**Kick-off: under-rack transport robot**

Small factories, labs and warehouses order from our catalogue and have no automation staff. They move goods on wheelless racks and want a low autonomous robot that drives beneath a rack, lifts it and carries it away. We plan 400 a year.

**Load and racks**
- Payload 300 kg. Its centre may lie 100 mm off the middle lengthways and 0.8 m above the floor.
- Racks are 800 x 800 mm, with their underside 250 to 265 mm above the floor. The legs stand 600 mm clear of each other both ways.
- Existing transfer stations fix the load face at 230 mm lowered, with 58 mm of lift.
- Lift within 4 s. Every rack foot must come at least 12 mm off the floor.

**Movement**
- The robot turns on the spot within an 850 mm circle, so that it clears the legs of a lifted rack.
- The rack must be able to keep its heading while the robot turns. A quarter turn between them takes 2.5 s at most.
- At least 1.8 m/s empty and 1.2 m/s laden.
- Dry, level indoor floors, with edges up to 3 mm crossed fully laden.

**Power and handling**
- 48 V system, 1300 W at most. Customers' docks supply 48 V at 10 A.
- One person can change the battery, which weighs no more than 12 kg.
- Robot with battery: 110 kg at most, the limit of our service hoist.

**Safety**
- ISO 3691-4 applies. People walk in the same aisles.

**Cost**
- Factory cost below €9,000 each, and no more than €90,000 for all tooling. Customers service the robot themselves with hand tools, so covers must come off quickly.

The designer's answer:

**1. What the brief loads**

I allow 92 kg for the robot, so the gross mass is 392 kg, or 3850 N. With the load 100 mm off centre, the common centre lies 300 x 100 / 392 = 77 mm off. Stopping at 0.8 m/s² shifts the resultant another 52 mm. These two cases size the casters, the lift and the chassis.

**2. Turning between rack legs**

Two driven wheels stand at mid-length, with two casters ahead and two behind. Driven wheels at one end, 250 mm from the middle, would sweep 2 x (250 + 375) = 1250 mm. In the middle, with both ends curved to R375, the robot sweeps 750 mm. It is 540 mm wide and passes between the legs.

**3. Keeping the driven wheels on the floor**

- Crossing a 3 mm edge from rest with a centred load takes about 580 N at the 65 mm front casters. At a friction of 0.6 that needs 960 N on the driven wheels. Plain springs set to this would lift the empty robot, which weighs 900 N.
- So on each side the wheel arm and the rear caster arm share one 16 mm pin, 112 mm behind the axle, with a die spring between them. Wheel load then follows payload: 233/345 x 154/266 = 39 %, or 1500 N.
- The pin lies only 46 mm above the floor, so thrust takes little load off the wheels. About 810 N of grip remains.
- A toe on the caster arm stops on the floor plate after 2°, which limits how far the tail sinks.

**4. Driving and stopping**

Stopping at 0.8 m/s² needs 314 N, or 13.3 N m per wheel. A 400 W servo gives 1.27 N m x 12 x 0.92 = 14 N m through a planetary reducer inside the hub. The 170 mm wheel at 1350°/s runs at 2.0 m/s.

A safety scanner looks ahead. At 1.5 m/s the stop takes 1.41 m, plus 0.22 m for response and 0.15 m in reserve, so the field is 1.8 m. Only the safety edge guards the rear, so reversing is limited to 0.07 m/s. A carried rack reaches 25 mm past this edge and would strike first, so a second scanner is needed, the two placed to see all round the rack. What its legs hide from them, above all when it is held askew, is still to be checked.

**5. Lifting 58 mm inside 230 mm**

- A scissor folded to 8° would need 3240 N / tan 8° = 23 kN from its actuator, and it would fill the middle. Three 20 x 5 ball screws on a 260 mm circle leave the middle free for the cameras that read floor and rack codes.
- The nuts stay on a fixed base. The screws hang from a moving housing, down to 3.4 mm above the floor plate when lowered.
- One 200 W servo drives all three through a 10:1 gearbox and one toothed belt. Three servos would cost more and could tilt the table if one failed, so the cost aim decides this.
- At 70 % efficiency the drive gives 0.64 x 12 x 0.7 x 2π / 0.005 = 6.8 kN, against 3.24 kN for payload, housing and table. It runs at 20.8 mm/s.
- With the load forward and braking, one screw carries about 3.4 kN. With the load aft, the front screw is pulled upward. Each screw therefore runs in two angular-contact bearings that hold both ways.
- Three 20 mm ground posts in ball bushes take the side loads.

**6. Letting the rack keep its heading**

A four-point slewing ring carries the table. A 300 kg rack, 800 mm square, has 32 kg m², or 35 with its centre 100 mm off. Reaching 60°/s in 0.5 s then takes 73 N m, and the second 200 W servo gives 120 N m through 280:1. Nothing electric turns with the table, so it needs no slip ring.

**7. Strength where it is cheap, aluminium where mass counts**

- The chassis is a 7.94 mm S355 floor plate with 6.35 mm S235 ribs, tabbed and welded. A casting would need a large pattern and much machining.
- Lift base, housing plates and table are 6061. In steel, the two housing plates and the table alone would add about 26 kg and break the 110 kg limit.

**8. Covers at 400 a year**

The two large shells are vacuum formed from ABS, because injection tools of that size would take most of the tooling money. This asks for 3° of draft, rounded edges and routed openings. Panels, arches, lenses and bumper caps need closer detail and are small enough to mould.

**9. Power and cables**

- A 48 V, 20 Ah battery of 9 kg slides out at the rear. Tapered pins guide it before its floating connector meets.
- Driving and turning together take 1000 W at the shafts, about 1180 W at 85 % efficiency. Control adds about 100 W. The lift is not run while driving.
- The main supply leads run along the floor, signal leads mostly under the top plate or over the lift base. Loops of high-flex cable follow the lift.

**Making**

- Laser cutting: chassis plates, caster arms, brackets, tray. Folded pieces go on to the brake.
- Laser cutting, then milling or routing: wheel arms, lift base, housing plates, table.
- Turning: posts, bosses, pins, hubs. The pinion is hobbed.
- Vacuum forming: shells. Injection moulding: panels, hatch, arches, lenses, caps, and the tyres onto their hubs.
- Die cutting: pads and window gasket.
- Bought: motors, reducers, ball screws, bearings, slewing ring, belt, casters, die springs, battery, drives, controllers, scanner, safety edges.

**Assembly and service**

1. Weld the chassis, ream the pivot lugs in line, powder coat.
2. Fit front casters, charging contacts, drives and switchgear.
3. Build the arms, pin them in, then add springs, arches and wheels.
4. Fit safety edges, scanner, controllers and battery bay.
5. Build the lift on the bench. Level the screws before the belt goes on, and tension it last.
6. Bolt the lift to its six posts from below and lay the harness.
7. Add top plate, battery, shells and hatch, then the table with its window already fitted, and last the pads.

For service, each shell comes off under the raised table with four screws and one plug. The fuses are behind the battery. Belt tension is set from outside the housing.

**Check against the brief**

- **300 kg, 100 mm off centre, 0.8 m high:** the lift drive has about twice the force it needs. Starting at 0.5 m/s² with the load aft puts the resultant 77 + 32 = 109 mm back. The caster arms' toes then rest on the floor plate, and the front casters stay down: at this start the springs lift the nose only with the load some 150 mm aft. Braking with the load forward puts 1340 N on each front caster, rated 1470 N. With the rack held across the robot the offset lies sideways, and one front caster may carry up to 3850 x (112 + 52) / 345 = 1830 N in the same stop. That is above its rating, so this pose is not met. Worst is a rack about 60° askew, where one front caster may still bear the whole front load, 3850 x (112 + 77 x cos 60° + 52) / 345 = 2260 N; nearer to straight, both share it. The front casters must be rated for 2260 / 9.81 = 230 kg at least, and whether such casters fit the 85 mm of height and the holes in the floor plate is to be checked. The whole load path is to be tested under overload.
- **Load face 230 mm, lift 58 mm:** met unladen, between the end buffers. Under 300 kg the middle sinks 233 x tan 0.6° = 2.4 mm, so laden it misses 230 mm by that much; whether the stations allow this is still to be asked. If not, the lift must stop 2.4 mm higher at both ends when laden, and needs that much more stroke at the top. The end switches trip 1 mm before each, so the controller runs the lift on past them by that 1 mm, or 1 / 5 x 12 = 2.4 turns of its motor, for the full stroke.
- **Lift within 4 s:** met by calculation, 2.8 s plus ramps.
- **Feet 12 mm clear:** met by calculation but with little in hand, so to be tested. Under a 265 mm rack the lift leaves 23 mm. The sinking tail takes 9 mm at worst, at a corner foot with the rack turned 45°, so 14 mm remains.
- **850 mm circle, 600 mm between legs:** met, 750 and 540 mm. Lowered, the robot passes 20 mm under a 250 mm rack.
- **Quarter turn in 2.5 s:** met by calculation, 2.0 s.
- **Speeds:** met by calculation, 2.0 m/s empty and 1.5 m/s laden.
- **3 mm edges:** met from rest with a centred load: 580 N takes 580 x 0.085 / 2 = 25 N m per wheel, and the drives peak at 40 N m. Missed from rest with the load 100 mm forward: that needs 970 N and the wheels grip with about 550 N. With it 100 mm aft the rear casters need about 780 N against some 720 N, also a miss. Such edges are taken rolling: stopped at one, the controller backs the robot off by 0.2 m. Of this, 0.3² / (2 x 0.5) = 0.09 m brings it to 0.3 m/s, and the rest lets the casters swing round. At 0.3 m/s it carries 392 x 0.3² / 2 = 18 J, and lifting the nose takes 3850 N x (112 + 77) / 345 x 3 mm = 6 J; the jolt to casters and rack is to be tested.
- **1300 W:** about 1280 W with the motors at their rating. The drives could draw 40 A for a moment, or 1.9 kW, so their input is limited in their settings: 710 W for the right one, which also turns the table, and 480 W for the left. With control that makes 710 + 480 + 100 = 1290 W. The limit is to be tested.
- **48 V, 10 A dock:** missed. Contacts and fuse suit 10 A, but there is no charger on board, and a 48 V lithium battery needs some 54 V to fill, so the docks cannot fill it. A step-up charger must be added, its room and heat worked out and charging tested.
- **Battery:** 9 kg, met. Six screws must come out to change it.
- **110 kg:** specified at 92 kg. Its pieces add up to nearer 97 kg, so it is to be weighed. As drawn that meets the limit and leaves 13 kg for the parts still missing, whose mass is to be worked out.
- **ISO 3691-4:** not met while a carried rack is unguarded at the rear and drops if the belt breaks. With the second scanner and the screw brakes the whole robot is to be assessed.
- **Covers off quickly:** four screws and one plug for each shell; the time is to be tested.
- **Cost and tooling:** not costed. Both must be worked out before release, missing parts included, against €9,000 each and €90,000.

Trade-off I accept until the second scanner guards the rear: reversing is very slow.

The screws have no second brake behind the belt. Under 3.24 kN the belt pulls 2.58 N m / 19.1 mm = 135 N, friction aside, and if it breaks, the rack drops. Each screw therefore needs a spring-applied brake that also closes when the belt breaks, for 3.4 kN x 5 mm / 2π = 2.7 N m.

The stronger front casters, the step-up charger, the screw brakes and the second scanner are not in the model that follows yet, and the room and cost of the last two are still to be worked out. Release waits for all four, for the tests and for the costing.

design.py (build123d, millimetres) builds the pieces and their assembly, and ends with product, the parts list, where each made piece names the folder of its shop programs. Its other words: bodies: what moves as one, the first standing still; joins: how the copies of a body hold; joints: a tree, each at 0 in the pose drawn; stops: copies that meet at the end of a range; couples: gears, screws, belts and cables; rolls: how it runs on the floor; springs: their two ends; cables: drawn only; order: each copy with the way it comes from, and how far; show: about six seconds of the product at work; along: threaded on before the wire is fixed; carries: the load of its use; yearly: how many are made in a year; spec: the ratings, loads, sizes and flows of such a product; turn: leaves its place by turning; drives: what moves each axis; tools: tool points with their payload. Part 1 of 4:

FILE: design.py
"""Lift-type autonomous transport robot: 750 x 540 x 230, 300 kg payload, 58 stroke. x forward, y left, z up."""

import math
from functools import cache

from build123d import *


# ---- Envelope and pose
LENGTH, WIDTH, HEIGHT, CLEARANCE = 750, 540, 230, 25
STROKE, RAISED, BUFFER_T = 58, 25, 2

# ---- Stock and screw sizes
SHEET, STRIP, PLATE, HEAVY, BEND_R = 1.9, 2.28, 6.35, 12.7, 2.5
CLEAR = {3: 3.4, 4: 4.5, 5: 5.5, 6: 6.6, 8: 9}
PITCH = {3: 0.5, 4: 0.7, 5: 0.8, 6: 1, 8: 1.25, 10: 1.5}
SUNK_D = {3: 6.72, 4: 8.96, 5: 11.2, 6: 13.44}  # ISO 10642 heads
CAP_D = {3: 5.5, 4: 7, 5: 8.5, 6: 10, 8: 13}  # ISO 4762 heads
CLINCH_D, CLINCH_BODY, STANDOFF_D = {3: 4.2, 4: 5.4}, {3: (6.3, 1.5), 4: (7.9, 2)}, {3: 4.2, 4: 7.1}  # clinch nuts and standoffs
LEAD_IN, EDGE_BREAK, KEYWAY_DEEP = 0.5, 0.3, 2.3
DOWEL_D, DOWEL_HOLE, DOWEL_SLOT = 6, 6.03, 8  # ISO 2338; of each pair one lies in a reamed hole, the other in a slot that points at it
DOWEL_PRESS = 5.98  # 6 P7, for a pin that hangs in its hole
COUNTERBORE_D, COUNTERBORE_DEEP = 9.5, 5.2  # for M5

# ---- Shells
BUMPER_OUT = 9
SHELL_HALF, SHELL_R, SHELL_CORNER = WIDTH / 2 - BUMPER_OUT, LENGTH / 2 - BUMPER_OUT, 50
SHELL_Z, CREASE_Z, DECK_Z, TOP_Z = 66, 156, 173, 207
SHELL_WALL, SHELL_DRAFT, SHOULDER_IN, SEAM = 3, 3, 12, 14
CREASE_R, EDGE_R, DECK_R, BLEND_R, OPENING_R = 20, 8, 10, 6, 229
TIER_IN, TIER_NOSE, TIER_R, TIER_CORNER = 9, 278, 480, 24
DIP_HALF, DIP_DEEP, DIP_R = 40, 9, 20
DECK_SCREWS = [(303, s * 94) for s in (-1, 1)]
FRONT_TOP_SCREWS = [(222, s * 100) for s in (-1, 1)]
REAR_TOP_SCREWS = [(200, -229), (200, 229), (250, -100), (250, 100)]
SPOT_D, SPOT_DEEP = 13, 1.2
SERVICE_HOLES, SERVICE_HOLE_D = [(s * 25, 183) for s in (-1, 1)], 28  # in the tail, for key switch and charging socket

# ---- End panels, hatch and lights
PANEL_HALF, PANEL_Z, PANEL_TOP, PANEL_CORNER, PANEL_WALL, PANEL_LAP = 211, 55, 152, 24, 3, 7
POD_ANGLE, POD_FLOOR, POD_REACH, POD_CORNER = 24, 345, 30, 9  # the recess for the stop button: its floor faces POD_ANGLE off the nose
POD_ROOT = PANEL_WALL / 2  # radius of the recess's inside corners and of its lip
FRONT_POD = (-41, 56, 77, 137, 17)  # along the floor from, to; height from, to; lean of the inner wall
REAR_POD, REAR_POD_FLOOR = (12, 58, 83, 139, 0), 351  # shallower, so that the knob stands 6 proud for a palm
STOP_U, FRONT_STOP_Z, REAR_STOP_Z, STOP_HOLE = 34, 108, 111, 22.5
BUTTON_U, BUTTON_Z, BUTTON_HOLE = (-9, -33), 101, 16.5
PANEL_BAYS = [(144, 28, 122, 4), (128, 22, 80, 6)]  # width, height, level, depth
VOICE_SLOT, VOICE_PITCH, VOICE_COUNT = (4, 12), 10, 7
DOOR_HALF, DOOR_TOP, HATCH_HALF, HATCH_TOP, REAR_OPENING_TOP = 128, 143, 146, 144.5, 149
HATCH_SUNK, HATCH_PLAY = 6, 0.5  # the hatch lies in a bay, well behind the safety edge
BAY_LEAN = 4  # the bay's sides run on into the mould's parting, where steel shuts on steel
HATCH_SCREWS = [(s * 138, z) for s in (-1, 1) for z in (76, 130)]
LIGHT_ANGLE, LIGHT_U, LIGHT_Z, LIGHT_SIZE, LIGHT_CORNER = 65, 123, 84, (106, 26), 10
LENS_WALL, LENS_LAP, LENS_BOSS_U, LENS_BOSS_D = 2, 4, 21, 5
LIGHT_BOARD, LIGHT_BOARD_AT, BOARD_T = (54, 19), 321.5, 1.6

# ---- Rims, bumpers and arches
RIM_START, RIM_TOP, RIM_DOOR_Z = 113.5, SHELL_Z - 1.2, 54.5
NOTCH_HALF, NOTCH_Z, NOTCH_X = 85, 47, 345
BUMPER_Z, BUMPER_H, BUMPER_START, BUMPER_NOTCH, EDGE_LEAD_X = 45, 18, 160, 188, 205
CAP_SIZE, CAP_WALL, CAP_SCREW_X, CAP_PEG_X, CAP_PEG_D, CAP_SEAT = (44, 22), 2, 130, 151, 3, 5.5
ARCH_IN, ARCH_FLAT, ARCH_OUT, ARCH_FACE, ARCH_BACK, ARCH_WALL, ARCH_FOOT_Z = 94, 101, 112, 267, 242, 2.5, 28
ARCH_GAP = 2
CROWN_R, STAY_W, STAY_Y, STAY_SPACER = 102, 16, 228, 12  # the stay that holds the arch's crown
SHELL_STOP_X, SHELL_STOP_YS, SHELL_STOP_TOP = 178, (243, 249, SHELL_HALF - 4.5), 82
BEAM_X, BEAM_HALF, BEAM_T, GUSSET_BACK, GUSSET_TAB = 339, 110, 4.76, 312, (326, 63)  # behind each rim's notch

# ---- Wheels
WHEEL_R, TREAD, WHEEL_FACE = 85, 40, 266
WHEEL_Y = WHEEL_FACE - TREAD
HUB_R, HUB_RIB_R, TYRE_FLANK, HUB_FACE, HUB_WEB, HUB_DISH_R = 72, 78, 6, 37, 26, 65
HUB_PILOT, HUB_BOLT_R, HUB_BOLTS, HUB_SEAT = 84, 55, 12, 31.8
HUB_FLUTE_D, HUB_FLUTE_R, HUB_FLUTE_DEEP = 9.525, 80, 18
CAP_T, CAP_BOLT_R, CAP_LEVEL = 1.52, 35, 32.5
DRUM_D, SPINDLE_D, REDUCER_FLANGE, REDUCER_PILOT, REDUCER_BOLT_R, WHEEL_RATIO = 124, 92, 112, 80, 48, 12
SERVO, SERVO_PILOT, SERVO_BOLT_R, SERVO_SHAFT, SHAFT_L = 60, 50, 35, 14, 30  # 60 mm servo flange
WHEEL_MOTOR_L, LIFT_MOTOR_L, MOTOR_Y = 135, 112, 190

# ---- Rockers and casters
# With 300 kg 0.8 m high the front casters stay down to 185 aft at rest, to 150 at the laden start of 0.5 m/s2 and to 128 at the drives' rated 0.83 m/s2.
# Beyond that the springs carry the nose: at 165 aft and 0.83 m/s2 it rises 6.5.
PIVOT_X, PIVOT_Z, PIN_D, ROCK_UP, ROCK_DOWN = -112, 46, 16, 3.5, 2  # the pin lies low, so that the thrust takes little load off the wheel
ARM_Y, ARM_HEAD_R, EYE_R, KEEL_Z, NOSE_DEEP, STOP_X, TOE_X, BUFFER = 194, 58, 17, 38, 14, 78, -50, (24, 12, 3)
BOSS_D, BOSS_COLLAR, BOSS_L, CASTER_BOSS_L = 22, 24, 40, 26
BUSH_D, BUSH_L, BUSH_FLANGE = 18, 12, (24, 1)  # flanged plain bearing, ISO 3547
LUG_T, LUG_PLAY, LUG_R, TIE_X, TIE_H, CLIP_ROOM, EYE_ROOM = 7.94, 0.3, 18, -142, 20, (8.5, 27), (30, 32)
ARM_GAP = 2 * BUSH_FLANGE[1] + LUG_PLAY
CASTER_ARM_Y = ARM_Y - ARM_GAP - HEAVY
BOSS_YS, CASTER_BOSS_YS = (ARM_Y, ARM_Y + BOSS_L), (ARM_Y - ARM_GAP - CASTER_BOSS_L, ARM_Y - ARM_GAP)
WEB_Y, LUG_Y = CASTER_BOSS_YS[0] - BUSH_FLANGE[1] - LUG_PLAY - LUG_T, BOSS_YS[1] + BUSH_FLANGE[1] + LUG_PLAY  # inner faces of the two lugs
TIE_Y, TIE_L = (WEB_Y + LUG_T + LUG_Y) / 2, LUG_Y - WEB_Y - LUG_T
PIN_GRIP, PIN_HEAD, PIN_TAIL, CLIP_GROOVE = LUG_Y + LUG_T - WEB_Y + 0.6, (20, 3), 4.5, (12, 1.35)
SPRING, SPRING_Y, SPRING_Z = (25, 12.5, 44), 202, 120  # die spring ISO 10243: outside, bore, free length
SHOULDER, SHOULDER_HEAD, SHOULDER_THREAD, SHOULDER_HOLE = (12, 50), (18, 9), (10, 16), 13.5  # shoulder screw ISO 7379, each across and long
SEAT_HALF, SEAT_DROP, SPRING_L = 14, 16, SHOULDER[1] - LUG_T
SEAT_X = PIVOT_X + SPRING_L
CASTER_H, CASTER_D, CASTER_W, CASTER_TRAIL, CASTER_PLATE, CASTER_PITCH, CASTER_ROOM = 85, 65, 16, 22, (72, 5), 54, 59
CASTER_LEG, CASTER_PLAY = 6, 0.3  # between the twin wheels
FRONT_CASTER, REAR_CASTER, FOOT_T = (255, 115), (-244, 176), 6.35

# ---- Chassis
FLOOR_T = 7.94
FLOOR_Z = CLEARANCE + FLOOR_T
POST_H = CASTER_H - FLOOR_Z
RIB_H = POST_H - 1  # the lift base bears on the posts alone; they are welded while screwed to a flat jig
REAR_RIB_X, FRONT_RIB_X, FRONT_RIB_HALF, SPINE_Y, SPINE_END = -113, 100, 220, 40, 296
TAB, TAB_PLAY, CABLE_WAY, CABLE_WAY_Y = (20, 6), 0.2, (40, 36), -70
SPINE_WAY, SPINE_WAY_X, WAY_LEVEL, WAY_R, GROMMET = (24, 30), 188, 23, 8, (1, 3)  # a grommet's wall and lip
CROSS_TABS, SPINE_TABS, BRIDGE_TABS = (-130, -16, 16, 130), (-80, 60, 200, 270), (210, 278)
BRIDGE_X, BRIDGE_HALF, BRIDGE_NOSE, BRIDGE_R = (196, 289), 186, (315, 110), 8
LIFT_POSTS = [(x, y) for x in (-69, 69) for y in (-160, 160)] + [(172, 0), (-72, 0)]
WEB_TAB, REDUCER_ROOM = (-97, WEB_Y + LUG_T / 2), 36
POST_D, POST_FOOT, POST_PILOT, POST_BORE, POST_WEB = 22, 19, (15, 2.5), 14.5, 10
TOP_PLATE_T, COVER_POST_D, FLOOR_WINDOW = 3.42, 12.7, 60
TOP_POSTS = [(x, s * 231) for x in (100, -168) for s in (-1, 1)]
TOP_PLATE_Z = TOP_Z - SHELL_WALL - TOP_PLATE_T
BRIDGE_Z = CASTER_H + PLATE

# ---- Table
TABLE_R, TABLE_HALF, TABLE_CORNER, TABLE_T, TABLE_EDGE = 347, 254, 35, 7.94, 1
PAD_T, PAD_IN, PAD_OUT, PAD_ARC, PAD_HALF, PAD_GAP, PAD_CORNERS = 3, 100, 223, 520, 140, 20, (8, 18, 22)
WINDOW_D, WINDOW_T, WINDOW_FLANGE, GASKET_T, GASKET_SQUEEZE = 80, 5, (92, 2), 1, 0.2
BEZEL_D, BEZEL_T, BEZEL_SUNK, BEZEL_EDGE, BEZEL_BOLT_R = 140, 3.42, 2.5, 1.5, 58
STRIP_SIZE, STRIP_R, STRIP_ANGLE = (80, 18, 3), 172, 225
TABLE_Z = HEIGHT - PAD_T - TABLE_T

# ---- Lift and turn
SLEW_IN, SLEW_RACE, SLEW_H, SLEW_STEP, SLEW_BOLT_R, TABLE_BOLT_R = 95, 116, 24, 2, 105, 127
MODULE, RING_TEETH, PINION_TEETH, PINION_W, BACKLASH, TURN_RATIO = 2, 140, 20, 19, 0.15, 40
HOUSING_R, HOUSING_GAP, WALL_T = 193, 22.3, 1.52
HOUSING_H = 2 * HEAVY + HOUSING_GAP
HOUSING_Z = TABLE_Z - SLEW_H - HOUSING_H
WALL_R = HOUSING_R - 0.2 - WALL_T
SCREW_R, SCREW_D, SCREW_LEAD, SCREW_L, JOURNAL = 130, 20, 5, 110.2, 15
THRUST, THRUST_LIP, SHIM = (15, 32, 9), 27, (22, 0.5)  # each pair of 7002 lies between shoulders in floor and lid; the shim is picked for 0.02 of preload
IDLER_BEARING = (12, 32, 10)  # bearing 6201
NUT_D, NUT_L, NUT_FLANGE, NUT_BOLT_R, NUT_PILOT_L = 36, 44.5, (58, 44, 10), 23.5, 5  # 20 x 5 ball nut
GUIDE_D, GUIDE_L, GUIDE_SPIGOT, GUIDE_SEAT = 20, 112, 16, 5
SLEEVE_D, SLEEVE_L, SLEEVE_FLANGE, SLEEVE_BOLT_R = 32, 42, (54, 8), 21.5  # pilot-flange ball bush LMFP20
BASE_T, BASE_BAR, BASE_BOSS_R, BASE_HALF, BASE_TOE, MOTOR_ROOM = 15.88, (46, 92), 31, 44, (28, 210), 37
BASE_TOP = CASTER_H + BASE_T
WASHER, KEY = (24, 4.5), (5, 16)  # DIN 6885 key 5 x 5 x 16
GEARBOX, GEARBOX_INPUT, GEARBOX_PILOT, GEARBOX_BOLT_R, GEARBOX_ANGLE, LIFT_RATIO = 60, 56, 40, 26, 29, 10  # right-angle planetary, size 60
LIFT_DROP, TURN_DROP, TURN_COLLAR, TURN_SHAFT = 82, 95, 5, 30  # the motor's axis under the output face, with one stage and with two
BELT_PITCH, BELT_W, BELT_T, BELT_LINE, SCREW_TEETH, MOTOR_TEETH = 5, 15, 1.7, 0.57, 24, 20  # HTD 5M
IDLERS, IDLER_HEAD, IDLER_SHIM, IDLER_SEAT = [(144, 39), (0, 95)], (16, 1.7), (18, 0.5), (12.1, 3)  # the first is fixed, the second rides on the slide
SLIDE, SLIDE_NOSE, SLIDE_TRAVEL, SLIDE_PLAY, POCKET_R = (80, 19.05, 9.525), 12, 4, 0.15, 5
SLIDE_Y = IDLERS[1][1] - SLIDE_NOSE + SLIDE[0] / 2
TENSION_ANGLE, TENSION_L, JAM_L, KEY_HOLE = 90, 20, 6, 7  # two M6 set screws in the floor's rim
SPACER_R, SPACER_D, GUIDE_SPACER_D = 172, 14, 22
CAMERA, FLOOR_LAMP, RACK_LAMP, LAMP_RIB = (42, 26), (44, 14), (84, 19), 6  # body; ring lights, each across and high; pitch of their rings
HOME_R, HOME_ANGLE, HOUSING_HOLE, CAMERA_HOLE = 82, 120, 44, 61
FLAG_X, FLAG_Y, FLAG_TRACK, FLAG_L, FLAG_WINDOW, SWITCH_X, SWITCH_Z = -101, -64, 18, 90, 12, -90, 122
SWITCH_YS, SWITCH_EARLY = (FLAG_Y - FLAG_TRACK / 2, FLAG_Y + FLAG_TRACK / 2), 1  # lowest, highest; each trips so far before its buffers
SWITCH_SLOT, SWITCH_SET = 8.5, 3  # each slides so far up and down in its bracket
LIMIT_GAP, HOME_GAP = 1.2, 1  # of 2 that the switches reach; set on their threads
PINION_HUB, SADDLE = 28, (12, 28, 16)

# ---- Battery and electrics
BATTERY, BATTERY_Z, TRAY_FRONT, TRAY_BACK, TRAY_TONGUE = (164, 244, 83), FLOOR_Z + 25, -166, -328, -347
TRAY_HALF, TRAY_SIDE, TRAY_WALL = BATTERY[1] / 2 + 0.5, 48, 82
TRAY_FEET = [(x, s * 100) for x in (-305, -190) for s in (-1, 1)]
TRAY_STUDS, LATCHES, LATCH_W = [(-300, 88), (-214, 88)], [(-340.5, s * 70) for s in (-1, 1)], 22
BATTERY_PINS, PIN_TAP = [(s * 70, 78) for s in (-1, 1)], 10
BATTERY_PIN, BATTERY_SEAT, PIN_TIP = (10, 26), (18, 3), (4, 7)  # each across and long
SOCKET_AT, SOCKET_NOSE, SOCKET_PITCH, FUSE_AT, FUSE_PITCH, FUSE_WINDOW = (62, 110), (30, 16, 15), 42, (102, 105), 48, (15, 33)
SHELF_X, SHELF_Z, SHELF_LEG_Z = (-318, -196), 147, 76
SERVICE_X, SERVICE_HALF, SERVICE_TOP, COVER_PLUG, COVER_PLUGS = -347, 46, 198, (22, 64, 12), [(252, 0), (-290, 100)]
BOARD, BOARD_AT, BOARD_PITCH, BOARD_LIFT = (110, 120), (-257, 0), (100, 110), 8 - SHEET
BOARD_PLUGS = {"supply": (-28, 50), "controller": (-2, 50), "front cover": (29, 50), "first contactor": (46, 32), "second contactor": (46, 16), "drives": (46, -30),
               "signals": (8, -50), "Wi-Fi": (-22, -50), "charge switch": (-46, -42), "key switch": (-46, -25), "rear cover": (-46, 5)}
CONVERTER_AT, WIFI_AT, SHELF_UNIT, SHELF_PITCH = (-257, 94), (-257, -94), (90, 48, 24), 102
DRIVE_AT, DRIVE, DRIVE_PITCH = (183.5, 148), (23, 120, 100), 140
CONTROLLER_AT, CONTROLLER, CONTROLLER_PITCH = (233, 0), (72, 130, 44), (52, 144)
SAFETY_AT, SAFETY, SAFETY_PITCH, SOCKET_H, SOCKET_ROWS = (227, -126), (58, 72, 46), (30, 80), 3, 20
DATA_SOCKETS = [(208, -48), (227, -48)]  # on top of the controller: Wi-Fi, safety controller
CONTACTORS, CONTACTOR_TURNS, CONTACTOR_PITCH = [(-141, 86), (-150, 135)], (0, 90), 46
JUNCTION_AT, CHARGE_SWITCH_AT, RESISTOR_AT, SPEAKER_AT, UNIT_PITCH = (-141, -118), (-262, 0), (-200, 0), (327, 0), 56
LIDAR, LIDAR_X, LIDAR_Z, LIDAR_BASE_H, LIDAR_H = 60, 313, 117.5, 55, 86  # the scan plane lies 62.5 above its foot
LIDAR_CORNER, LIDAR_BRACKET_T = 8, 3.42
LIDAR_OPENING = (LIDAR + 3, LIDAR + 3, LIDAR_CORNER + 1.5)
LIDAR_SCREWS, LIDAR_FEET = [(s * 18, z) for s in (-1, 1) for z in (128, 150)], [(302, s * 20) for s in (-1, 1)]
BLOCK_X, BLOCK, BLOCK_SCREWS, CONTACT, CONTACT_Y, CONTACT_PITCH = -356, (30, 116, HEAVY), [(-334, -9), (-334, 9)], (9.525, 32, 7.938), 34, 18
CONTACT_SLEEVE, CONTACT_LUG_T, SPRING_WASHER_T = 8, 1, 0.5

SIDES = (-1, 1)  # right, left
UP = (Align.CENTER, Align.CENTER, Align.MIN)
DOWN = (Align.CENTER, Align.CENTER, Align.MAX)


def tan(angle):
    return math.tan(math.radians(angle))


def polar(r, angle):
    return r * math.cos(math.radians(angle)), r * math.sin(math.radians(angle))


def circle_of(r, count, start=0, about=(0, 0)):
    return [(about[0] + x, about[1] + y) for x, y in (polar(r, start + 360 * k / count) for k in range(count))]


def corners(dx, dy, about=(0, 0)):
    return [(about[0] + i * dx / 2, about[1] + j * dy / 2) for i in (-1, 1) for j in (-1, 1)]


def pair(dx, dy, about=(0, 0)):
    return [(about[0] + i * dx / 2, about[1] + i * dy / 2) for i in (-1, 1)]


def sides(point):
    return [(point[0], s * point[1]) for s in (-1, 1)]


# ---- Hole patterns
SCREWS, GUIDES = circle_of(SCREW_R, 3), circle_of(SCREW_R, 3, 60)
TURN_GEARBOX, LIFT_GEARBOX = sides(polar(MODULE * (RING_TEETH + PINION_TEETH) / 2, GEARBOX_ANGLE))
NUT_TURNS = (0, 90, 90)
NUT_BOLTS = [p for at in SCREWS for p in circle_of(NUT_BOLT_R, 4, 45, at)]
SLEEVE_BOLTS = [p for at in GUIDES for p in circle_of(SLEEVE_BOLT_R, 4, 45, at)]
LIFT_GEARBOX_BOLTS, TURN_GEARBOX_BOLTS = [circle_of(GEARBOX_BOLT_R, 4, 0, at) for at in (LIFT_GEARBOX, TURN_GEARBOX)]
SPACERS, WALL_SCREW_ANGLES = circle_of(SPACER_R, 6), range(10, 360, 68)
SLEW_BOLTS, TABLE_BOLTS = circle_of(SLEW_BOLT_R, 8, 22.5), circle_of(TABLE_BOLT_R, 8, 22.5)
SLEW_DOWELS, TABLE_DOWELS = circle_of(SLEW_BOLT_R, 2, 90), circle_of(TABLE_BOLT_R, 2)
FLOOR_CAMERA_BOLTS, RACK_CAMERA_BOLTS = [circle_of(lamp[0] / 2 + 8, 4) for lamp in (FLOOR_LAMP, RACK_LAMP)]
BEZEL_BOLTS, HOME_AT = circle_of(BEZEL_BOLT_R, 6, 30), polar(HOME_R, HOME_ANGLE)
FLAG_BOLTS, SWITCH_BOLTS = pair(0, FLAG_TRACK, (FLAG_X - 15, FLAG_Y)), pair(0, FLAG_TRACK, (SWITCH_X + 32, FLAG_Y))
SERVO_BOLTS, REDUCER_BOLTS = circle_of(SERVO_BOLT_R, 4, 45), circle_of(REDUCER_BOLT_R, 6)
HUB_HOLES, HUB_FLUTES, CAP_HOLES = circle_of(HUB_BOLT_R, HUB_BOLTS), circle_of(HUB_FLUTE_R, HUB_BOLTS), circle_of(CAP_BOLT_R, 4)
CASTER_HOLES = corners(CASTER_PITCH, CASTER_PITCH)
FRONT_CASTER_BOLTS = [p for at in sides(FRONT_CASTER) for p in corners(CASTER_PITCH, CASTER_PITCH, at)]
DRIVE_BOLTS, SAFETY_BOLTS = [p for at in sides(DRIVE_AT) for p in pair(0, DRIVE_PITCH, at)], pair(*SAFETY_PITCH, SAFETY_AT)
CONTROLLER_BOLTS, BOARD_BOLTS = corners(*CONTROLLER_PITCH, CONTROLLER_AT), corners(*BOARD_PITCH, BOARD_AT)
SHELF_BOLTS = pair(SHELF_PITCH, 0, CONVERTER_AT) + pair(SHELF_PITCH, 0, WIFI_AT)
SWITCHGEAR_BOLTS = ([p for at, turn in zip(CONTACTORS, CONTACTOR_TURNS) for p in circle_of(CONTACTOR_PITCH / 2, 2, turn - 90, at)]
                    + [p for at in (JUNCTION_AT, CHARGE_SWITCH_AT, RESISTOR_AT) for p in pair(0, UNIT_PITCH, at)])
SPEAKER_BOLTS = pair(0, UNIT_PITCH, SPEAKER_AT)
FLOOR_TAPS, FLOOR_SINKS = DRIVE_BOLTS + SWITCHGEAR_BOLTS + BLOCK_SCREWS, TOP_POSTS + TRAY_FEET + SPEAKER_BOLTS
WALL_BOLTS = pair(SOCKET_PITCH, 0, SOCKET_AT) + pair(0, FUSE_PITCH, FUSE_AT)
TOP_NUTS = FRONT_TOP_SCREWS + [(-x, -y) for x, y in REAR_TOP_SCREWS]
STAY_BOLTS = sides((0, STAY_Y))
CONTACT_BOLTS = [s * CONTACT_Y + k * CONTACT_PITCH / 2 for s in (-1, 1) for k in (-1, 1)]


# ---- Features, used inside a BuildPart
def disc(d, z0, z1, points=((0, 0),), mode=Mode.ADD, on=Plane.XY):
    with Locations(*[on.location * Pos(x, y, min(z0, z1)) for x, y in points]):
        Cylinder(d / 2, abs(z1 - z0), align=UP, mode=mode)


def bore(d, z0, z1, points=((0, 0),), on=Plane.XY):
    disc(d, z0, z1, points, Mode.SUBTRACT, on)


def flare(d, mouth, z, points=((0, 0),), up=True, on=Plane.XY):
    """A 90 degree countersink or lead-in, from the face at z."""
    with Locations(*[on.location * Pos(x, y, z) * Rot(0 if up else 180, 0, 0) for x, y in points]):
        Cone(d / 2, mouth / 2, (mouth - d) / 2, align=DOWN, mode=Mode.SUBTRACT)


def seat(d, mouth, floor, points=((0, 0),)):
    """A fitting bore with its lead-in."""
    bore(d, mouth, floor, points)
    flare(d, d + 2 * LEAD_IN, mouth, points, mouth > floor)


def sunk(m, z, other, points=((0, 0),)):
    bore(CLEAR[m], z, other, points)
    flare(CLEAR[m], SUNK_D[m], z, points, z > other)


def dowel_slot(dowels):
    """The slot for the second of two dowels."""
    first, second = map(Vector, dowels)
    with BuildSketch() as slot:
        with Locations(second):
            SlotOverall(DOWEL_SLOT, DOWEL_HOLE, rotation=math.degrees(math.atan2(second.Y - first.Y, second.X - first.X)))
    return slot.sketch


def dowel_seats(part, dowels, t, mouth):
    """A hole and a slot through a plate t thick, with their lead-ins at the level "mouth"."""
    bore(DOWEL_HOLE, 0, t, dowels[:1])
    extrude(dowel_slot(dowels), amount=t, mode=Mode.SUBTRACT)
    chamfer([e for e in at_height(part, mouth) if any((e @ 0.5 - (*p, mouth)).length < DOWEL_SLOT for p in dowels)], LEAD_IN)


def tapped(m, z, depth, points=((0, 0),), on=Plane.XY):
    """A blind thread; a negative depth goes upward. The tap drill goes three pitches further."""
    bore(m, z, z - depth, points, on)
    bore(m - PITCH[m], z, z - depth - math.copysign(3 * PITCH[m], depth), points, on)


def block(size, at=(0, 0, 0), r=0, mode=Mode.ADD, on=Plane.XY):
    """A box that stands on "at", with upright edges of radius r."""
    with BuildSketch(on.offset(at[2])) as base:
        with Locations(at[:2]):
            RectangleRounded(size[0], size[1], r) if r else Rectangle(size[0], size[1])
    extrude(base.sketch, amount=size[2], mode=mode)


def spin(profile, mode=Mode.ADD):
    with BuildSketch(Plane.XZ) as section:
        Polygon(*profile, align=None)
    revolve(section.sketch, axis=Axis.Z, mode=mode)


def at_height(part, z):
    return [e for e in part.edges() if abs(e.bounding_box().min.Z - z) < 0.01 and abs(e.bounding_box().max.Z - z) < 0.01]


def rim_at(part, z, d):
    return [e for e in at_height(part, z) if e.geom_type == GeomType.CIRCLE and abs(2 * e.radius - d) < 0.01]


def folded(on, points, t, r, length):
    """Sheet t thick, left of the line through the points, with inside bend radius r."""
    ways = [(Vector(b) - Vector(a)).normalized() for a, b in zip(points, points[1:])]
    lefts = [Vector(-w.Y, w.X) * t for w in ways]
    inside = [Vector(p) + shift for p, shift in zip(points, [lefts[0], *(a + b for a, b in zip(lefts, lefts[1:])), lefts[-1]])]
    with BuildSketch(on) as section:
        Polygon(*points, *[(p.X, p.Y) for p in inside[::-1]], align=None)
        for line, radius in ((points, r + t), (inside, r)):
            fillet([section.vertices().sort_by_distance(Vector(p))[0] for p in line[1:-1]], radius)
    extrude(section.sketch, amount=length, dir=on.z_dir)


# ---- Shells, panels and trim
def half_plan(inset, back):
    """The body's outline seen from above, from x = back to the nose."""
    r, half = SHELL_R - inset, SHELL_HALF - inset
    x = math.sqrt(r * r - half * half)
    with BuildSketch() as plan:
        with BuildLine():
            Polyline((x, half), (back, half), (back, -half), (x, -half))
            ThreePointArc((x, -half), (r, 0), (x, half))
        make_face()
        fillet(plan.vertices().group_by(Axis.X)[-1], SHELL_CORNER - inset)
    return plan.sketch


@cache
def flank(inset, top=CREASE_Z):
    """The drafted lower wall of a shell, as a solid."""
    below = 20
    with BuildPart() as part:
        with BuildSketch(Plane.XY.offset(SHELL_Z - below)):
            add(half_plan(inset - below * tan(SHELL_DRAFT), -80))
        extrude(amount=top - SHELL_Z + below, taper=SHELL_DRAFT)
    return part.part


@cache
def hull(front, t=0):
    """A shell's outer form as a solid, t inside its skin: wall, shoulder, deck and upper tier."""
    lean = (CREASE_Z - SHELL_Z) * tan(SHELL_DRAFT)
    slope = math.degrees(math.atan((SHOULDER_IN - lean) / (DECK_Z - CREASE_Z)))
    crease, deck = CREASE_Z - t * tan((slope + SHELL_DRAFT) / 2), DECK_Z - t
    with BuildPart() as part:
        add(flank(t, crease))
        extrude(part.faces().sort_by(Axis.Z)[-1], amount=deck - crease, taper=slope)
        if front:
            fillet(at_height(part, deck), DECK_R - t)
        fillet(at_height(part, crease), CREASE_R - t)
        if front:
            run = math.sqrt(DIP_DEEP * (4 * DIP_R - DIP_DEEP))
            share, lip = (DIP_R + t) / (2 * DIP_R), deck + 0.1
            with BuildSketch(Plane.YZ.offset(TIER_NOSE - 30)) as dip:
                with BuildLine():
                    floor = Line((0, lip - DIP_DEEP), (DIP_HALF, lip - DIP_DEEP))
                    rise = TangentArc(floor @ 1, (DIP_HALF + run * share, lip - DIP_DEEP * (1 - share)), tangent=(1, 0))
                    brow = TangentArc(rise @ 1, (DIP_HALF + run, lip), tangent=rise % 1)
                    Polyline(brow @ 1, (DIP_HALF + run, TOP_Z), (0, TOP_Z), floor @ 0)
                make_face()
                mirror(about=Plane.YZ)
            extrude(amount=150, dir=(1, 0, 0), mode=Mode.SUBTRACT)
            fillet([e for e in part.edges(Select.NEW) if e.bounding_box().min.X > LIDAR_X], BLEND_R - t)
        with BuildSketch(Plane.XY.offset(CREASE_Z - 4)) as tier:
            add(half_plan(TIER_IN + t, -60))
            if front:
                with Locations((TIER_NOSE - TIER_R, 0)):
                    Circle(TIER_R - t, mode=Mode.INTERSECT)
                fillet([v for v in tier.vertices() if v.X > 0 and abs(v.Y) > 1], TIER_CORNER - t)
        extrude(amount=TOP_Z - t - CREASE_Z + 4, taper=SHELL_DRAFT)
        if front:
            walls = [f for f in part.faces() if f.bounding_box().min.Z < DECK_Z < f.center().Z and f.center().X > 0]
            fillet([e for f in walls for e in f.edges() if e.center().Z < DECK_Z + 1], BLEND_R + t)
        fillet(at_height(part, TOP_Z - t), EDGE_R - t)
    return part.part


def light_plane(s):
    """Faces out of the corner on side s; its origin lies behind the middle of the light."""
    out = Vector(*polar(1, s * LIGHT_ANGLE))
    along = Vector(0, 0, 1).cross(out)
    return Plane(along * -s * LIGHT_U + (0, 0, LIGHT_Z), along, out)


def pod_plane(s, front=True):
    """The floor of the stop button's recess on side s."""
    out = Vector(*polar(1, s * POD_ANGLE))
    return Plane(out * (POD_FLOOR if front else REAR_POD_FLOOR), Vector(0, 0, 1).cross(out), out)


def doorway(half, top, corner, bottom):
    with BuildSketch() as outline:
        with Locations((0, (top + bottom) / 2)):
            Rectangle(2 * half, top - bottom)
        fillet(outline.vertices().group_by(Axis.Y)[-1], corner)
    return outline.sketch


def panel_opening(front):
    return PANEL_HALF - PANEL_LAP, PANEL_TOP - PANEL_LAP if front else REAR_OPENING_TOP, PANEL_CORNER - 2 * PANEL_LAP


def wheel_opening():
    with BuildSketch() as outline:
        SlotCenterToCenter(2 * WHEEL_R, 2 * (ARCH_OUT + ARCH_GAP), rotation=90)
    return outline.sketch


def shell(front):
    with BuildPart() as part:
        add(hull(front))
        add(hull(front, SHELL_WALL), mode=Mode.SUBTRACT)
        split(bisect_by=Plane.YZ.offset(SEAM / 2))
        split(bisect_by=Plane.XY.offset(SHELL_Z))
        bore(2 * OPENING_R, DECK_Z + 10, TOP_Z + 1)
        extrude(Plane.XZ * wheel_opening(), amount=WIDTH / 2, both=True, mode=Mode.SUBTRACT)
        extrude(Plane.YZ.offset(TIER_NOSE) * doorway(*panel_opening(front), PANEL_Z), amount=100, mode=Mode.SUBTRACT)
        for s in (-1, 1):
            block((*LIGHT_SIZE, 50), (0, 0, 300), LIGHT_CORNER, Mode.SUBTRACT, light_plane(s))
        for points, z in shell_screws(front):
            bore(CLEAR[4], z - SHELL_WALL - 1, z, points)
            bore(SPOT_D, z - SPOT_DEEP, z + 1, points)
        if front:
            block((*LIDAR_OPENING[:2], 20), (LIDAR_X, 0, CREASE_Z), LIDAR_OPENING[2], Mode.SUBTRACT)
        else:
            bore(SERVICE_HOLE_D, TIER_NOSE, LENGTH / 2, SERVICE_HOLES, Plane.YZ)
    return part.part


def shell_screws(front):
    return [(FRONT_TOP_SCREWS, TOP_Z), (DECK_SCREWS, DECK_Z)] if front else [(REAR_TOP_SCREWS, TOP_Z)]


def make_front_shell():
    return shell(True)


def make_rear_shell():
    return shell(False)


def nose_r(inset, z):
    return SHELL_R - inset - (z - SHELL_Z) * tan(SHELL_DRAFT)


def nose(inset):
    """The cone that the shell's end lies on."""
    with BuildPart() as part:
        with Locations(Pos(0, 0, CLEARANCE) * Rot(0, 0, 180)):
            Cone(nose_r(inset, CLEARANCE), nose_r(inset, TOP_Z), TOP_Z - CLEARANCE, align=UP)
    return part.part


def pod(s, front, t):
    """The stop button's recess, grown by t. Its inner wall slopes, so that it draws along x."""
    u0, u1, z0, z1, lean = FRONT_POD if front else REAR_POD
    reach, slope, draft = POD_REACH + t, tan(POD_ANGLE + 9), tan(2)
    with BuildPart() as part:
        for w, inner, grow in ((-t, t * 0.55, t), (POD_REACH, t * 0.55 + reach * slope, t + reach * draft)):
            with BuildSketch(pod_plane(s, front).offset(w)) as section:
                Polygon(*[(s * u, z) for u, z in ((u0 - inner, z0 - grow), (u1 + t, z0 - grow), (u1 + t, z1 + grow), (u0 - inner - lean, z1 + grow))][::s], align=None)
                fillet(section.vertices(), POD_CORNER + t)
        loft(ruled=True)
        fillet(part.faces().sort_by(Axis((0, 0, 0), pod_plane(s).z_dir))[0].edges(), POD_ROOT + t)
    return part.part


def hatch_bay(t):
    """The rear panel's recess for the hatch, grown by t."""
    with BuildPart() as part:
        for ahead in (0, 60):
            side, top = [HATCH_PLAY + t + ahead * tan(draft) for draft in (BAY_LEAN, 1)]
            with BuildSketch(Plane.YZ.offset(POD_FLOOR - 25 + ahead)):
                add(doorway(HATCH_HALF + side, HATCH_TOP + top, 6 + top, PANEL_Z - 4 - side))
        loft(ruled=True)
        add(nose(t - PANEL_WALL + HATCH_SUNK), mode=Mode.SUBTRACT)
    return part.part


@cache
def panel_form(front, t):
    """An end panel's face as a solid, t inside its skin."""
    with BuildPart() as part:
        add(nose(t - PANEL_WALL))
        for s in (-1, 1):
            add(pod(s, front, t), mode=Mode.SUBTRACT)
        face = part.faces().sort_by(SortBy.AREA).filter_by(GeomType.CONE)[-1]
        fillet([e for lip in face.inner_wires() for e in lip.edges()], POD_ROOT)
        if not front:
            add(hatch_bay(t), mode=Mode.SUBTRACT)
        for width, height, z, depth in PANEL_BAYS if front else ():
            with BuildPart(mode=Mode.SUBTRACT):
                with BuildSketch(Plane.YZ.offset(POD_FLOOR)):
                    with Locations((0, z)):
                        RectangleRounded(width + 2 * t - 3, height + 2 * t - 3, 6 + t)
                extrude(amount=POD_REACH, taper=-4)
                add(nose(t - PANEL_WALL + depth), mode=Mode.SUBTRACT)
    return part.part


def drawn_forward(outline, start=TIER_NOSE, taper=1):
    with BuildPart() as part:
        extrude(Plane.YZ.offset(start) * outline, amount=LENGTH / 2 + 5 - start, taper=taper)
    return part.part


def panel_outline():
    return drawn_forward(doorway(PANEL_HALF + 0.5, PANEL_TOP + 1, PANEL_CORNER, PANEL_Z - 1))


def voice_slots():
    with BuildSketch() as slots:
        with Locations((0, PANEL_BAYS[1][2])):
            with GridLocations(VOICE_PITCH, 0, VOICE_COUNT, 1):
                SlotOverall(VOICE_SLOT[1], VOICE_SLOT[0], rotation=90)
    return drawn_forward(slots.sketch, POD_FLOOR + 10, -2)


def battery_door():
    return drawn_forward(doorway(DOOR_HALF - 0.5, DOOR_TOP - 1, 3, CLEARANCE), POD_FLOOR - 25, -1)


def nose_x(inset, y, z):
    return math.sqrt(nose_r(inset, z) ** 2 - y * y)


def hatch_bosses():
    with BuildPart() as part:
        for y, z in HATCH_SCREWS:
            with BuildSketch(Plane.YZ.offset(nose_x(HATCH_SUNK, y, z) - 6)):
                with Locations((y, z)):
                    Circle(4.3)
            extrude(amount=12, taper=-1)
        add(nose(HATCH_SUNK - PANEL_WALL / 2), mode=Mode.INTERSECT)
    return part.part


def panel_moulding(front):
    with BuildPart() as part:
        add(panel_form(front, 0))
        add(panel_outline(), mode=Mode.INTERSECT)
        add(panel_form(front, PANEL_WALL), mode=Mode.SUBTRACT)
        if front:
            add(voice_slots(), mode=Mode.SUBTRACT)
        else:
            add(battery_door(), mode=Mode.SUBTRACT)
            add(hatch_bosses())
            bore(5, TIER_NOSE, LENGTH / 2, HATCH_SCREWS, Plane.YZ)  # for M4 heat-set inserts
    return part.part


def panel_holes(front):
    stops = [(STOP_HOLE, [(s * STOP_U, FRONT_STOP_Z if front else REAR_STOP_Z)], pod_plane(s, front)) for s in SIDES]
    return stops + [(BUTTON_HOLE, [(-u, BUTTON_Z) for u in BUTTON_U], pod_plane(-1))] if front else stops


def panel(front):
    with BuildPart() as part:
        add(panel_moulding(front))
        for d, points, plane in panel_holes(front):
            bore(d, -5, 1, points, plane)
    return part.part


def make_front_panel():
    return panel(True)


def make_rear_panel():
    return panel(False)


HATCH_BACK = HATCH_SUNK - PANEL_WALL


def hatch_seat(y, z):
    return nose_x(HATCH_BACK - PANEL_WALL, y, z) + 2.5


def hatch_pads():
    with BuildPart() as part:
        for y, z in HATCH_SCREWS:
            with BuildSketch(Plane.YZ.offset(hatch_seat(y, z))):
                with Locations((y, z)):
                    Circle(4.2)
            extrude(amount=-7, taper=-1)
    return part.part


def hatch_outline():
    return drawn_forward(doorway(HATCH_HALF, HATCH_TOP, 6, PANEL_Z + 1), POD_FLOOR - 20)


def make_battery_hatch():
    with BuildPart() as part:
        add(nose(HATCH_BACK - PANEL_WALL))
        add(hatch_outline(), mode=Mode.INTERSECT)
        add(hatch_pads())
        add(nose(HATCH_BACK), mode=Mode.SUBTRACT)
        bore(CLEAR[4], TIER_NOSE, LENGTH / 2, HATCH_SCREWS, Plane.YZ)
    return part.part


def light_slab(s, grow, taper=1):
    """The light's outline, grown, as a drafted prism through the corner."""
    with BuildPart() as part:
        with BuildSketch(light_plane(s).offset(305)):
            RectangleRounded(LIGHT_SIZE[0] + 2 * grow, LIGHT_SIZE[1] + 2 * grow, LIGHT_CORNER + grow)
        extrude(amount=45, taper=taper)
    return part.part


@cache
def lens_room(s):
    """The hollow behind a lens."""
    with BuildPart() as part:
        add(light_slab(s, -LENS_WALL))
        add(flank(LENS_WALL), mode=Mode.INTERSECT)
        add(flank(SHELL_WALL + LENS_WALL))
        with BuildPart(mode=Mode.SUBTRACT):
            with BuildSketch(light_plane(s).offset(LIGHT_BOARD_AT + BOARD_T)):
                with Locations(*pair(2 * LENS_BOSS_U, 0)):
                    Circle(LENS_BOSS_D / 2)
            extrude(amount=15, taper=-1)
            with Locations(*[light_plane(s).location * Pos(u, v, LIGHT_BOARD_AT) for u, v in pair(2 * LENS_BOSS_U, 0)]):
                Cone(0.95, 0.75, 20, align=UP, mode=Mode.SUBTRACT)
    return part.part


@cache
def lens_form(s):
    with BuildPart() as part:
        add(light_slab(s, -0.05))
        add(flank(0), mode=Mode.INTERSECT)
        with BuildPart():
            add(light_slab(s, LENS_LAP))
            add(flank(SHELL_WALL), mode=Mode.INTERSECT)
    return part.part


def make_left_lens():
    with BuildPart() as part:
        add(lens_form(1))
        add(lens_room(1), mode=Mode.SUBTRACT)
    return part.part


def make_right_lens():
    with BuildPart() as part:
        add(mirror(make_left_lens(), Plane.XZ, mode=Mode.PRIVATE))
    return part.part


def make_light_board():
    with BuildPart() as part:
        block((*LIGHT_BOARD, BOARD_T), r=2)
        bore(2.4, 0, BOARD_T, pair(2 * LENS_BOSS_U, 0))
    return part.part


ARCH_EAR = SHELL_HALF - STRIP  # the ears lie against the inside of the rims
ARCH_FOOT = Plane((0, ARCH_FOOT_Z - WHEEL_R, ARCH_EAR), z_dir=(0, 1, -tan(3)))
ARCH_SCREWS = pair(2 * CAP_SCREW_X, 0, (0, BUMPER_Z - WHEEL_R))
CROWN_BOSS = (0, CROWN_R, ARCH_BACK + STAY_SPACER)


def arch_back():
    """What lies behind the arch's inner edge, which follows the shell inward as it rises."""
    low, knee = ARCH_EAR - ARCH_WALL, SHELL_Z - WHEEL_R
    with BuildPart() as part:
        with BuildSketch(Plane.YZ):
            Polygon((-200, low), (-200, 200), (200, 200), (200, ARCH_BACK), (ARCH_OUT + 5, ARCH_BACK), (knee, low), align=None)
        extrude(amount=200, both=True)
    return part.part


def arch_form():
    """The arch before it is hollowed. z is the distance from the robot's middle."""
    with BuildPart() as part:
        spin([(ARCH_IN, ARCH_EAR), (ARCH_IN, ARCH_BACK), (ARCH_OUT + 0.3, ARCH_BACK), (ARCH_OUT - 0.4, SHELL_HALF + 1), (ARCH_FLAT, ARCH_FACE), (ARCH_IN + 0.3, ARCH_FACE)])
        fillet(rim_at(part, SHELL_HALF + 1, 2 * ARCH_OUT - 0.8) + rim_at(part, ARCH_FACE, 2 * ARCH_FLAT), 4)
        fillet(rim_at(part, ARCH_FACE, 2 * ARCH_IN + 0.6), 2)
        split(bisect_by=ARCH_FOOT)
        for x, y in ARCH_SCREWS:
            with Locations((x - math.copysign(9, x), y, ARCH_EAR)):
                Box(36, 18, ARCH_WALL, align=DOWN)
        add(arch_back(), mode=Mode.SUBTRACT)
    return part.part


def arch_room():
    w = ARCH_WALL
    with BuildPart() as part:
        spin([(0, 230), (ARCH_OUT + 0.6 - w, 230), (ARCH_OUT - 0.35 - w, SHELL_HALF - 0.6), (ARCH_FLAT - 0.7, ARCH_FACE - w), (ARCH_IN + w, ARCH_FACE - w), (ARCH_IN + w - 0.3, ARCH_EAR + 0.3), (0, ARCH_EAR + 0.3)])
        fillet([e for e in part.edges().filter_by(GeomType.CIRCLE) if e.center().Z > SHELL_HALF - 1], w / 2)
    return part.part


def arch_bosses():
    with BuildPart() as part:
        with Locations(*[(x, y, ARCH_EAR - 1) for x, y in ARCH_SCREWS]):
            Cone(3.6, 3.8, 8, align=DOWN)
        with Locations(CROWN_BOSS):
            Cone(3.5, 3.7, ARCH_FACE - ARCH_WALL - CROWN_BOSS[2] + 0.2, align=UP)
    return part.part


def make_wheel_arch():
    with BuildPart() as part:
        add(arch_form())
        add(arch_room(), mode=Mode.SUBTRACT)
        add(arch_bosses())
        bore(2.8, ARCH_BACK, ARCH_EAR, ARCH_SCREWS)
        with Locations(CROWN_BOSS):
            Cone(1.45, 1.35, 9.5, align=UP, mode=Mode.SUBTRACT)
    return part.part


def make_safety_edge():
    """A rubber switch profile on a self-adhesive back. It switches within 3, and leads panel, hatch, rim and contacts by 5 or more."""
    with BuildPart() as part:
        with BuildSketch(Plane.XY.offset(BUMPER_Z - BUMPER_H / 2)):
            add(half_plan(-BUMPER_OUT, 100))
        extrude(amount=BUMPER_H)
        fillet(part.edges().filter_by(Plane.XY), 5)
        block((60, BUMPER_NOTCH, 50), (SHELL_R, 0, CLEARANCE), mode=Mode.SUBTRACT)
        with BuildPart() as strip:  # a slim switch strip runs on over the notch
            with BuildSketch(Plane.XY.offset(NOTCH_Z)):
                add(half_plan(-BUMPER_OUT, 100))
            extrude(amount=BUMPER_Z + BUMPER_H / 2 - NOTCH_Z)
            fillet(strip.edges().filter_by(Plane.XY), 3)
            block((60, BUMPER_NOTCH, 50), (SHELL_R, 0, CLEARANCE), mode=Mode.INTERSECT)
        with BuildSketch(Plane.XY.offset(CLEARANCE)):
            add(half_plan(0, 90))
        extrude(amount=50, mode=Mode.SUBTRACT)
        split(bisect_by=Plane.YZ.offset(BUMPER_START + 0.2))
    return part.part


CAP_X = BUMPER_START - CAP_SIZE[0] / 2
CAP_SCREW, CAP_PEG = (CAP_SCREW_X - CAP_X, 0), (CAP_PEG_X - CAP_X, 0)


def cap_form(t):
    with BuildPart() as part:
        with BuildSketch():
            RectangleRounded(CAP_SIZE[0] - 2 * t, CAP_SIZE[1] - 2 * t, 3.5 - t)
        extrude(amount=BUMPER_OUT - t, taper=4)
        split(bisect_by=Plane((-CAP_SIZE[0] / 2 + t * 1.4, 0, 2.5), z_dir=(1, 0, -1)))
        fillet([e for f in part.faces() if f.normal_at().Z > 0.5 for e in f.edges()], CAP_WALL / 2)
    return part.part


def make_bumper_cap():
    with BuildPart() as part:
        add(cap_form(0))
        add(cap_form(CAP_WALL), mode=Mode.SUBTRACT)
        with Locations((*CAP_SCREW, CAP_SEAT - CAP_WALL)):
            Cone(5.3, 5.5, BUMPER_OUT - CAP_SEAT + 1, align=UP)
        with Locations(CAP_SCREW):
            Cone(3.6, 3.7, CAP_SEAT, align=UP)
        with Locations((*CAP_SCREW, CAP_SEAT)):
            Cone(3.6, 3.75, BUMPER_OUT - CAP_SEAT, align=UP, mode=Mode.SUBTRACT)
        bore(3.8, 0, CAP_SEAT, [CAP_SCREW])
        with Locations((*CAP_PEG, -2)):
            Cone(CAP_PEG_D / 2 - 0.1, CAP_PEG_D / 2 + 0.1, BUMPER_OUT + 1, align=UP)
    return part.part


# ---- Table
def table_outline():
    x = math.sqrt(TABLE_R ** 2 - TABLE_HALF ** 2)
    with BuildSketch() as outline:
        with BuildLine():
            for s in (-1, 1):
                Line((-x, s * TABLE_HALF), (x, s * TABLE_HALF))
                ThreePointArc((s * x, -TABLE_HALF), (s * TABLE_R, 0), (s * x, TABLE_HALF))
        make_face()
        fillet(outline.vertices(), TABLE_CORNER)
    return outline.sketch


BEZEL_Z = TABLE_T - BEZEL_SUNK

WINDOW_Z = BEZEL_Z - WINDOW_FLANGE[1]
GASKET_Z = WINDOW_Z - GASKET_T + GASKET_SQUEEZE
HOME_PIN_DEEP = 5


def make_table():
    with BuildPart() as part:
        extrude(table_outline(), amount=TABLE_T)
        bore(BEZEL_D + 0.4, BEZEL_Z, TABLE_T)
        chamfer(at_height(part, TABLE_T), TABLE_EDGE)
        chamfer(at_height(part, 0), EDGE_BREAK)
        bore(WINDOW_FLANGE[0] + 1, GASKET_Z, TABLE_T)
        bore(WINDOW_D, 0, TABLE_T)
        bore(3, 0, TABLE_T, BEZEL_BOLTS)
        sunk(6, TABLE_T, 0, TABLE_BOLTS)  # under the pads
        dowel_seats(part, TABLE_DOWELS, TABLE_T, 0)
        bore(DOWEL_PRESS, 0, HOME_PIN_DEEP, [HOME_AT])
    return part.part


def make_pad():
    apex = PAD_GAP / math.sqrt(2)
    with BuildPart() as part:
        with BuildSketch() as outline:
            Polygon((apex, 0), (apex + PAD_HALF, -PAD_HALF), (2 * PAD_OUT, -PAD_HALF), (2 * PAD_OUT, PAD_HALF), (apex + PAD_HALF, PAD_HALF), align=None)
            with Locations(Pos(PAD_OUT - PAD_ARC, 0) * Rot(0, 0, 180)):
                Circle(PAD_ARC, mode=Mode.INTERSECT)
            with Locations(Rot(0, 0, 180)):
                Circle(PAD_IN, mode=Mode.SUBTRACT)
            for group, r in zip(outline.vertices().group_by(Axis.X), PAD_CORNERS):
                fillet([outline.vertices().sort_by_distance(v)[0] for v in group], r)
        extrude(amount=PAD_T)
    return part.part


def make_index_strip():
    with BuildPart() as part:
        block(STRIP_SIZE, r=1)
    return part.part


def make_window_ring():
    with BuildPart() as part:
        disc(BEZEL_D, 0, BEZEL_T)
        chamfer(at_height(part, BEZEL_T), BEZEL_EDGE)
        seat(WINDOW_D, BEZEL_T, 0)
        sunk(3, BEZEL_T, 0, BEZEL_BOLTS)
    return part.part


def make_window():
    with BuildPart() as part:
        disc(WINDOW_FLANGE[0], 0, WINDOW_FLANGE[1])
        disc(WINDOW_D - 0.6, 0, WINDOW_T)
        chamfer(at_height(part, WINDOW_T), LEAD_IN)
    return part.part


def make_window_gasket():
    with BuildPart() as part:
        disc(WINDOW_FLANGE[0] - 1, 0, GASKET_T)
        bore(WINDOW_D + 1, 0, GASKET_T)
    return part.part


# ---- Wheels; z runs outward from the tyre's inner face
def hub_form():
    with BuildPart() as part:
        disc(2 * HUB_R, 0, TREAD)
        disc(2 * HUB_RIB_R, TYRE_FLANK, TREAD - TYRE_FLANK)  # holds the tyre sideways
        bore(HUB_FLUTE_D, TREAD - HUB_FLUTE_DEEP, TREAD, HUB_FLUTES)  # key it against the drive's torque
    return part.part


def make_wheel_hub():
    with BuildPart() as part:
        add(hub_form())
        flare(2 * HUB_DISH_R, 2 * (HUB_DISH_R + TREAD - HUB_FACE), TREAD)
        seat(DRUM_D + 1, 0, HUB_WEB)
        seat(HUB_PILOT, HUB_WEB, TREAD)
        bore(CLEAR[5], HUB_WEB, TREAD, HUB_HOLES)
        bore(COUNTERBORE_D, HUB_SEAT, TREAD, HUB_HOLES)
        for d, points in ((HUB_PILOT, [(0, 0)]), (COUNTERBORE_D, HUB_HOLES)):
            flare(d, d + 2 * EDGE_BREAK, HUB_FACE, points)
    return part.part


def make_tyre():
    with BuildPart() as part:
        disc(2 * WHEEL_R, 0, TREAD)
        fillet(part.edges().filter_by(GeomType.CIRCLE), 3)
        add(hub_form(), mode=Mode.SUBTRACT)
    return part.part


def make_hub_cap():
    with BuildPart() as part:
        disc(HUB_PILOT - 0.6, 0, CAP_T)
        bore(CLEAR[4], 0, CAP_T, CAP_HOLES)
    return part.part


# ---- Chassis weldment: tabs in slots, MIG fillets; but for the rims
def make_floor_plate():
    slot = (TAB[0] + TAB_PLAY, PLATE + TAB_PLAY)
    with BuildPart() as part:
        with BuildSketch() as plan:
            add(half_plan(STRIP + 0.1, 0))
            with Locations((NOTCH_X + 20, 0)):
                RectangleRounded(40, 2 * NOTCH_HALF, 5, mode=Mode.SUBTRACT)
            with Locations(*sides((SHELL_STOP_X, SHELL_STOP_YS[1] + slot[0] / 2))):
                Rectangle(*slot, rotation=90, mode=Mode.SUBTRACT)
            with Locations(*sides(GUSSET_TAB)):
                Rectangle(*slot, mode=Mode.SUBTRACT)
            mirror(about=Plane.YZ)
            for half, y in ((REDUCER_ROOM, MOTOR_Y - 4), (76, WHEEL_Y - 4), (RIM_START, SHELL_HALF - 8)):  # room for reducer, wheel and arch
                with Locations(*sides((0, y + 50))):
                    RectangleRounded(2 * half, 100, 8, mode=Mode.SUBTRACT)
            with Locations(*sides((PIVOT_X, ARM_Y - ARM_GAP / 2))):
                RectangleRounded(*EYE_ROOM, 3, mode=Mode.SUBTRACT)
            with Locations(*sides(FRONT_CASTER), *sides(REAR_CASTER)):
                Circle(CASTER_ROOM, mode=Mode.SUBTRACT)
            Circle(FLOOR_WINDOW / 2, mode=Mode.SUBTRACT)
            with Locations(*LIFT_POSTS):
                Circle((POST_FOOT + 0.3) / 2, mode=Mode.SUBTRACT)
            with Locations(*[(x, y) for x in (REAR_RIB_X, FRONT_RIB_X) for y in CROSS_TABS], *sides((TIE_X, TIE_Y))):
                Rectangle(*slot, rotation=90, mode=Mode.SUBTRACT)
            with Locations(*[p for x in SPINE_TABS for p in sides((x, SPINE_Y))], *[p for x in BRIDGE_TABS for p in sides((x, BRIDGE_HALF - PLATE / 2))]):
                Rectangle(*slot, mode=Mode.SUBTRACT)
            with Locations(*sides(WEB_TAB), *sides((PIVOT_X, LUG_Y + LUG_T / 2))):
                Rectangle(slot[0], LUG_T + TAB_PLAY, mode=Mode.SUBTRACT)
        extrude(amount=FLOOR_T)
        bore(4, 0, FLOOR_T, FLOOR_TAPS)
        chamfer(at_height(part, 0), EDGE_BREAK)
        sunk(4, 0, FLOOR_T, FLOOR_SINKS)
    return part.part


def rib(start, end, tabs, way=None, ways=(), laps=(), lap_level=0, step=None, notch=None):
    """A rib lying flat, with tabs below y = 0, cable ways, and slots half its height for the ribs that cross it."""
    with BuildPart() as part:
        with BuildSketch():
            with Locations(((start + end) / 2, RIB_H / 2)):
                Rectangle(end - start, RIB_H)
            if step:
                with Locations(((step + end) / 2, POST_H / 2)):
                    Rectangle(end - step, POST_H)
            if notch:
                with Locations((start, 0), (end, 0)):
                    RectangleRounded(2 * notch[0], 2 * notch[1], 3, mode=Mode.SUBTRACT)
            with Locations(*[(x, -TAB[1] / 2) for x in tabs]):
                Rectangle(*TAB)
            for x in ways:
                with Locations((x, WAY_LEVEL)):
                    RectangleRounded(*way, WAY_R, mode=Mode.SUBTRACT)
            for x in laps:
                with Locations((x, lap_level)):
                    Rectangle(PLATE + TAB_PLAY, RIB_H + TAB_PLAY, mode=Mode.SUBTRACT)
        extrude(amount=PLATE)
    return part.part


def make_rear_rib():
    """Its ends are notched for the clips of the pivot pins."""
    return rib(-WEB_Y, WEB_Y, CROSS_TABS, CABLE_WAY, (CABLE_WAY_Y,), notch=CLIP_ROOM)


def make_front_rib():
    return rib(-FRONT_RIB_HALF, FRONT_RIB_HALF, CROSS_TABS, CABLE_WAY, (CABLE_WAY_Y,), (-SPINE_Y, SPINE_Y))


def make_spine():
    return rib(REAR_RIB_X + PLATE / 2, SPINE_END, SPINE_TABS, SPINE_WAY, (SPINE_WAY_X,), (FRONT_RIB_X,), RIB_H, BRIDGE_X[0])


def make_shell_stop():
    """Stiffens the rim, and backs the shell's lower edge against a knock."""
    back, tab, face = SHELL_STOP_YS
    rim, knee, low = SHELL_HALF - STRIP, RIM_TOP - 2, FLOOR_Z - TAB[1]
    with BuildPart() as part:
        with BuildSketch():
            Polygon((tab + TAB_PLAY, low), (rim, low), (rim, knee), (face, knee), (face, SHELL_STOP_TOP - 6), (face - 4, SHELL_STOP_TOP),
                    (back, SHELL_STOP_TOP), (back, FLOOR_Z), (tab + TAB_PLAY, FLOOR_Z), align=None)
        extrude(amount=PLATE)
    return part.part


def make_bumper_beam():
    """Backs the rim where that is notched, and so the safety edge at its foremost point: it bears 5 kN between its gussets."""
    with BuildPart() as part:
        with BuildSketch():
            Circle(SHELL_R - STRIP)
            with Locations((BEAM_X, 0)):
                Rectangle(SHELL_R - BEAM_X, 2 * BEAM_HALF, align=(Align.MIN, Align.CENTER), mode=Mode.INTERSECT)
        extrude(amount=BEAM_T)
    return part.part


def make_beam_gusset():
    """The beam lies in its step, and pushes on it metal to metal."""
    top = NOTCH_Z + BEAM_T
    with BuildPart() as part:
        with BuildSketch():
            Polygon((GUSSET_BACK, FLOOR_Z), (NOTCH_X, FLOOR_Z), (NOTCH_X, NOTCH_Z), (BEAM_X, NOTCH_Z), (BEAM_X, top), (GUSSET_TAB[0], top), (GUSSET_BACK, FLOOR_Z + 5), align=None)
            with Locations((GUSSET_TAB[0], FLOOR_Z - TAB[1] / 2)):
                Rectangle(*TAB)
        extrude(amount=PLATE)
    return part.part


LUG_PIN, LUG_BACK = (PIVOT_X, PIVOT_Z - FLOOR_Z), TIE_X - PLATE / 2
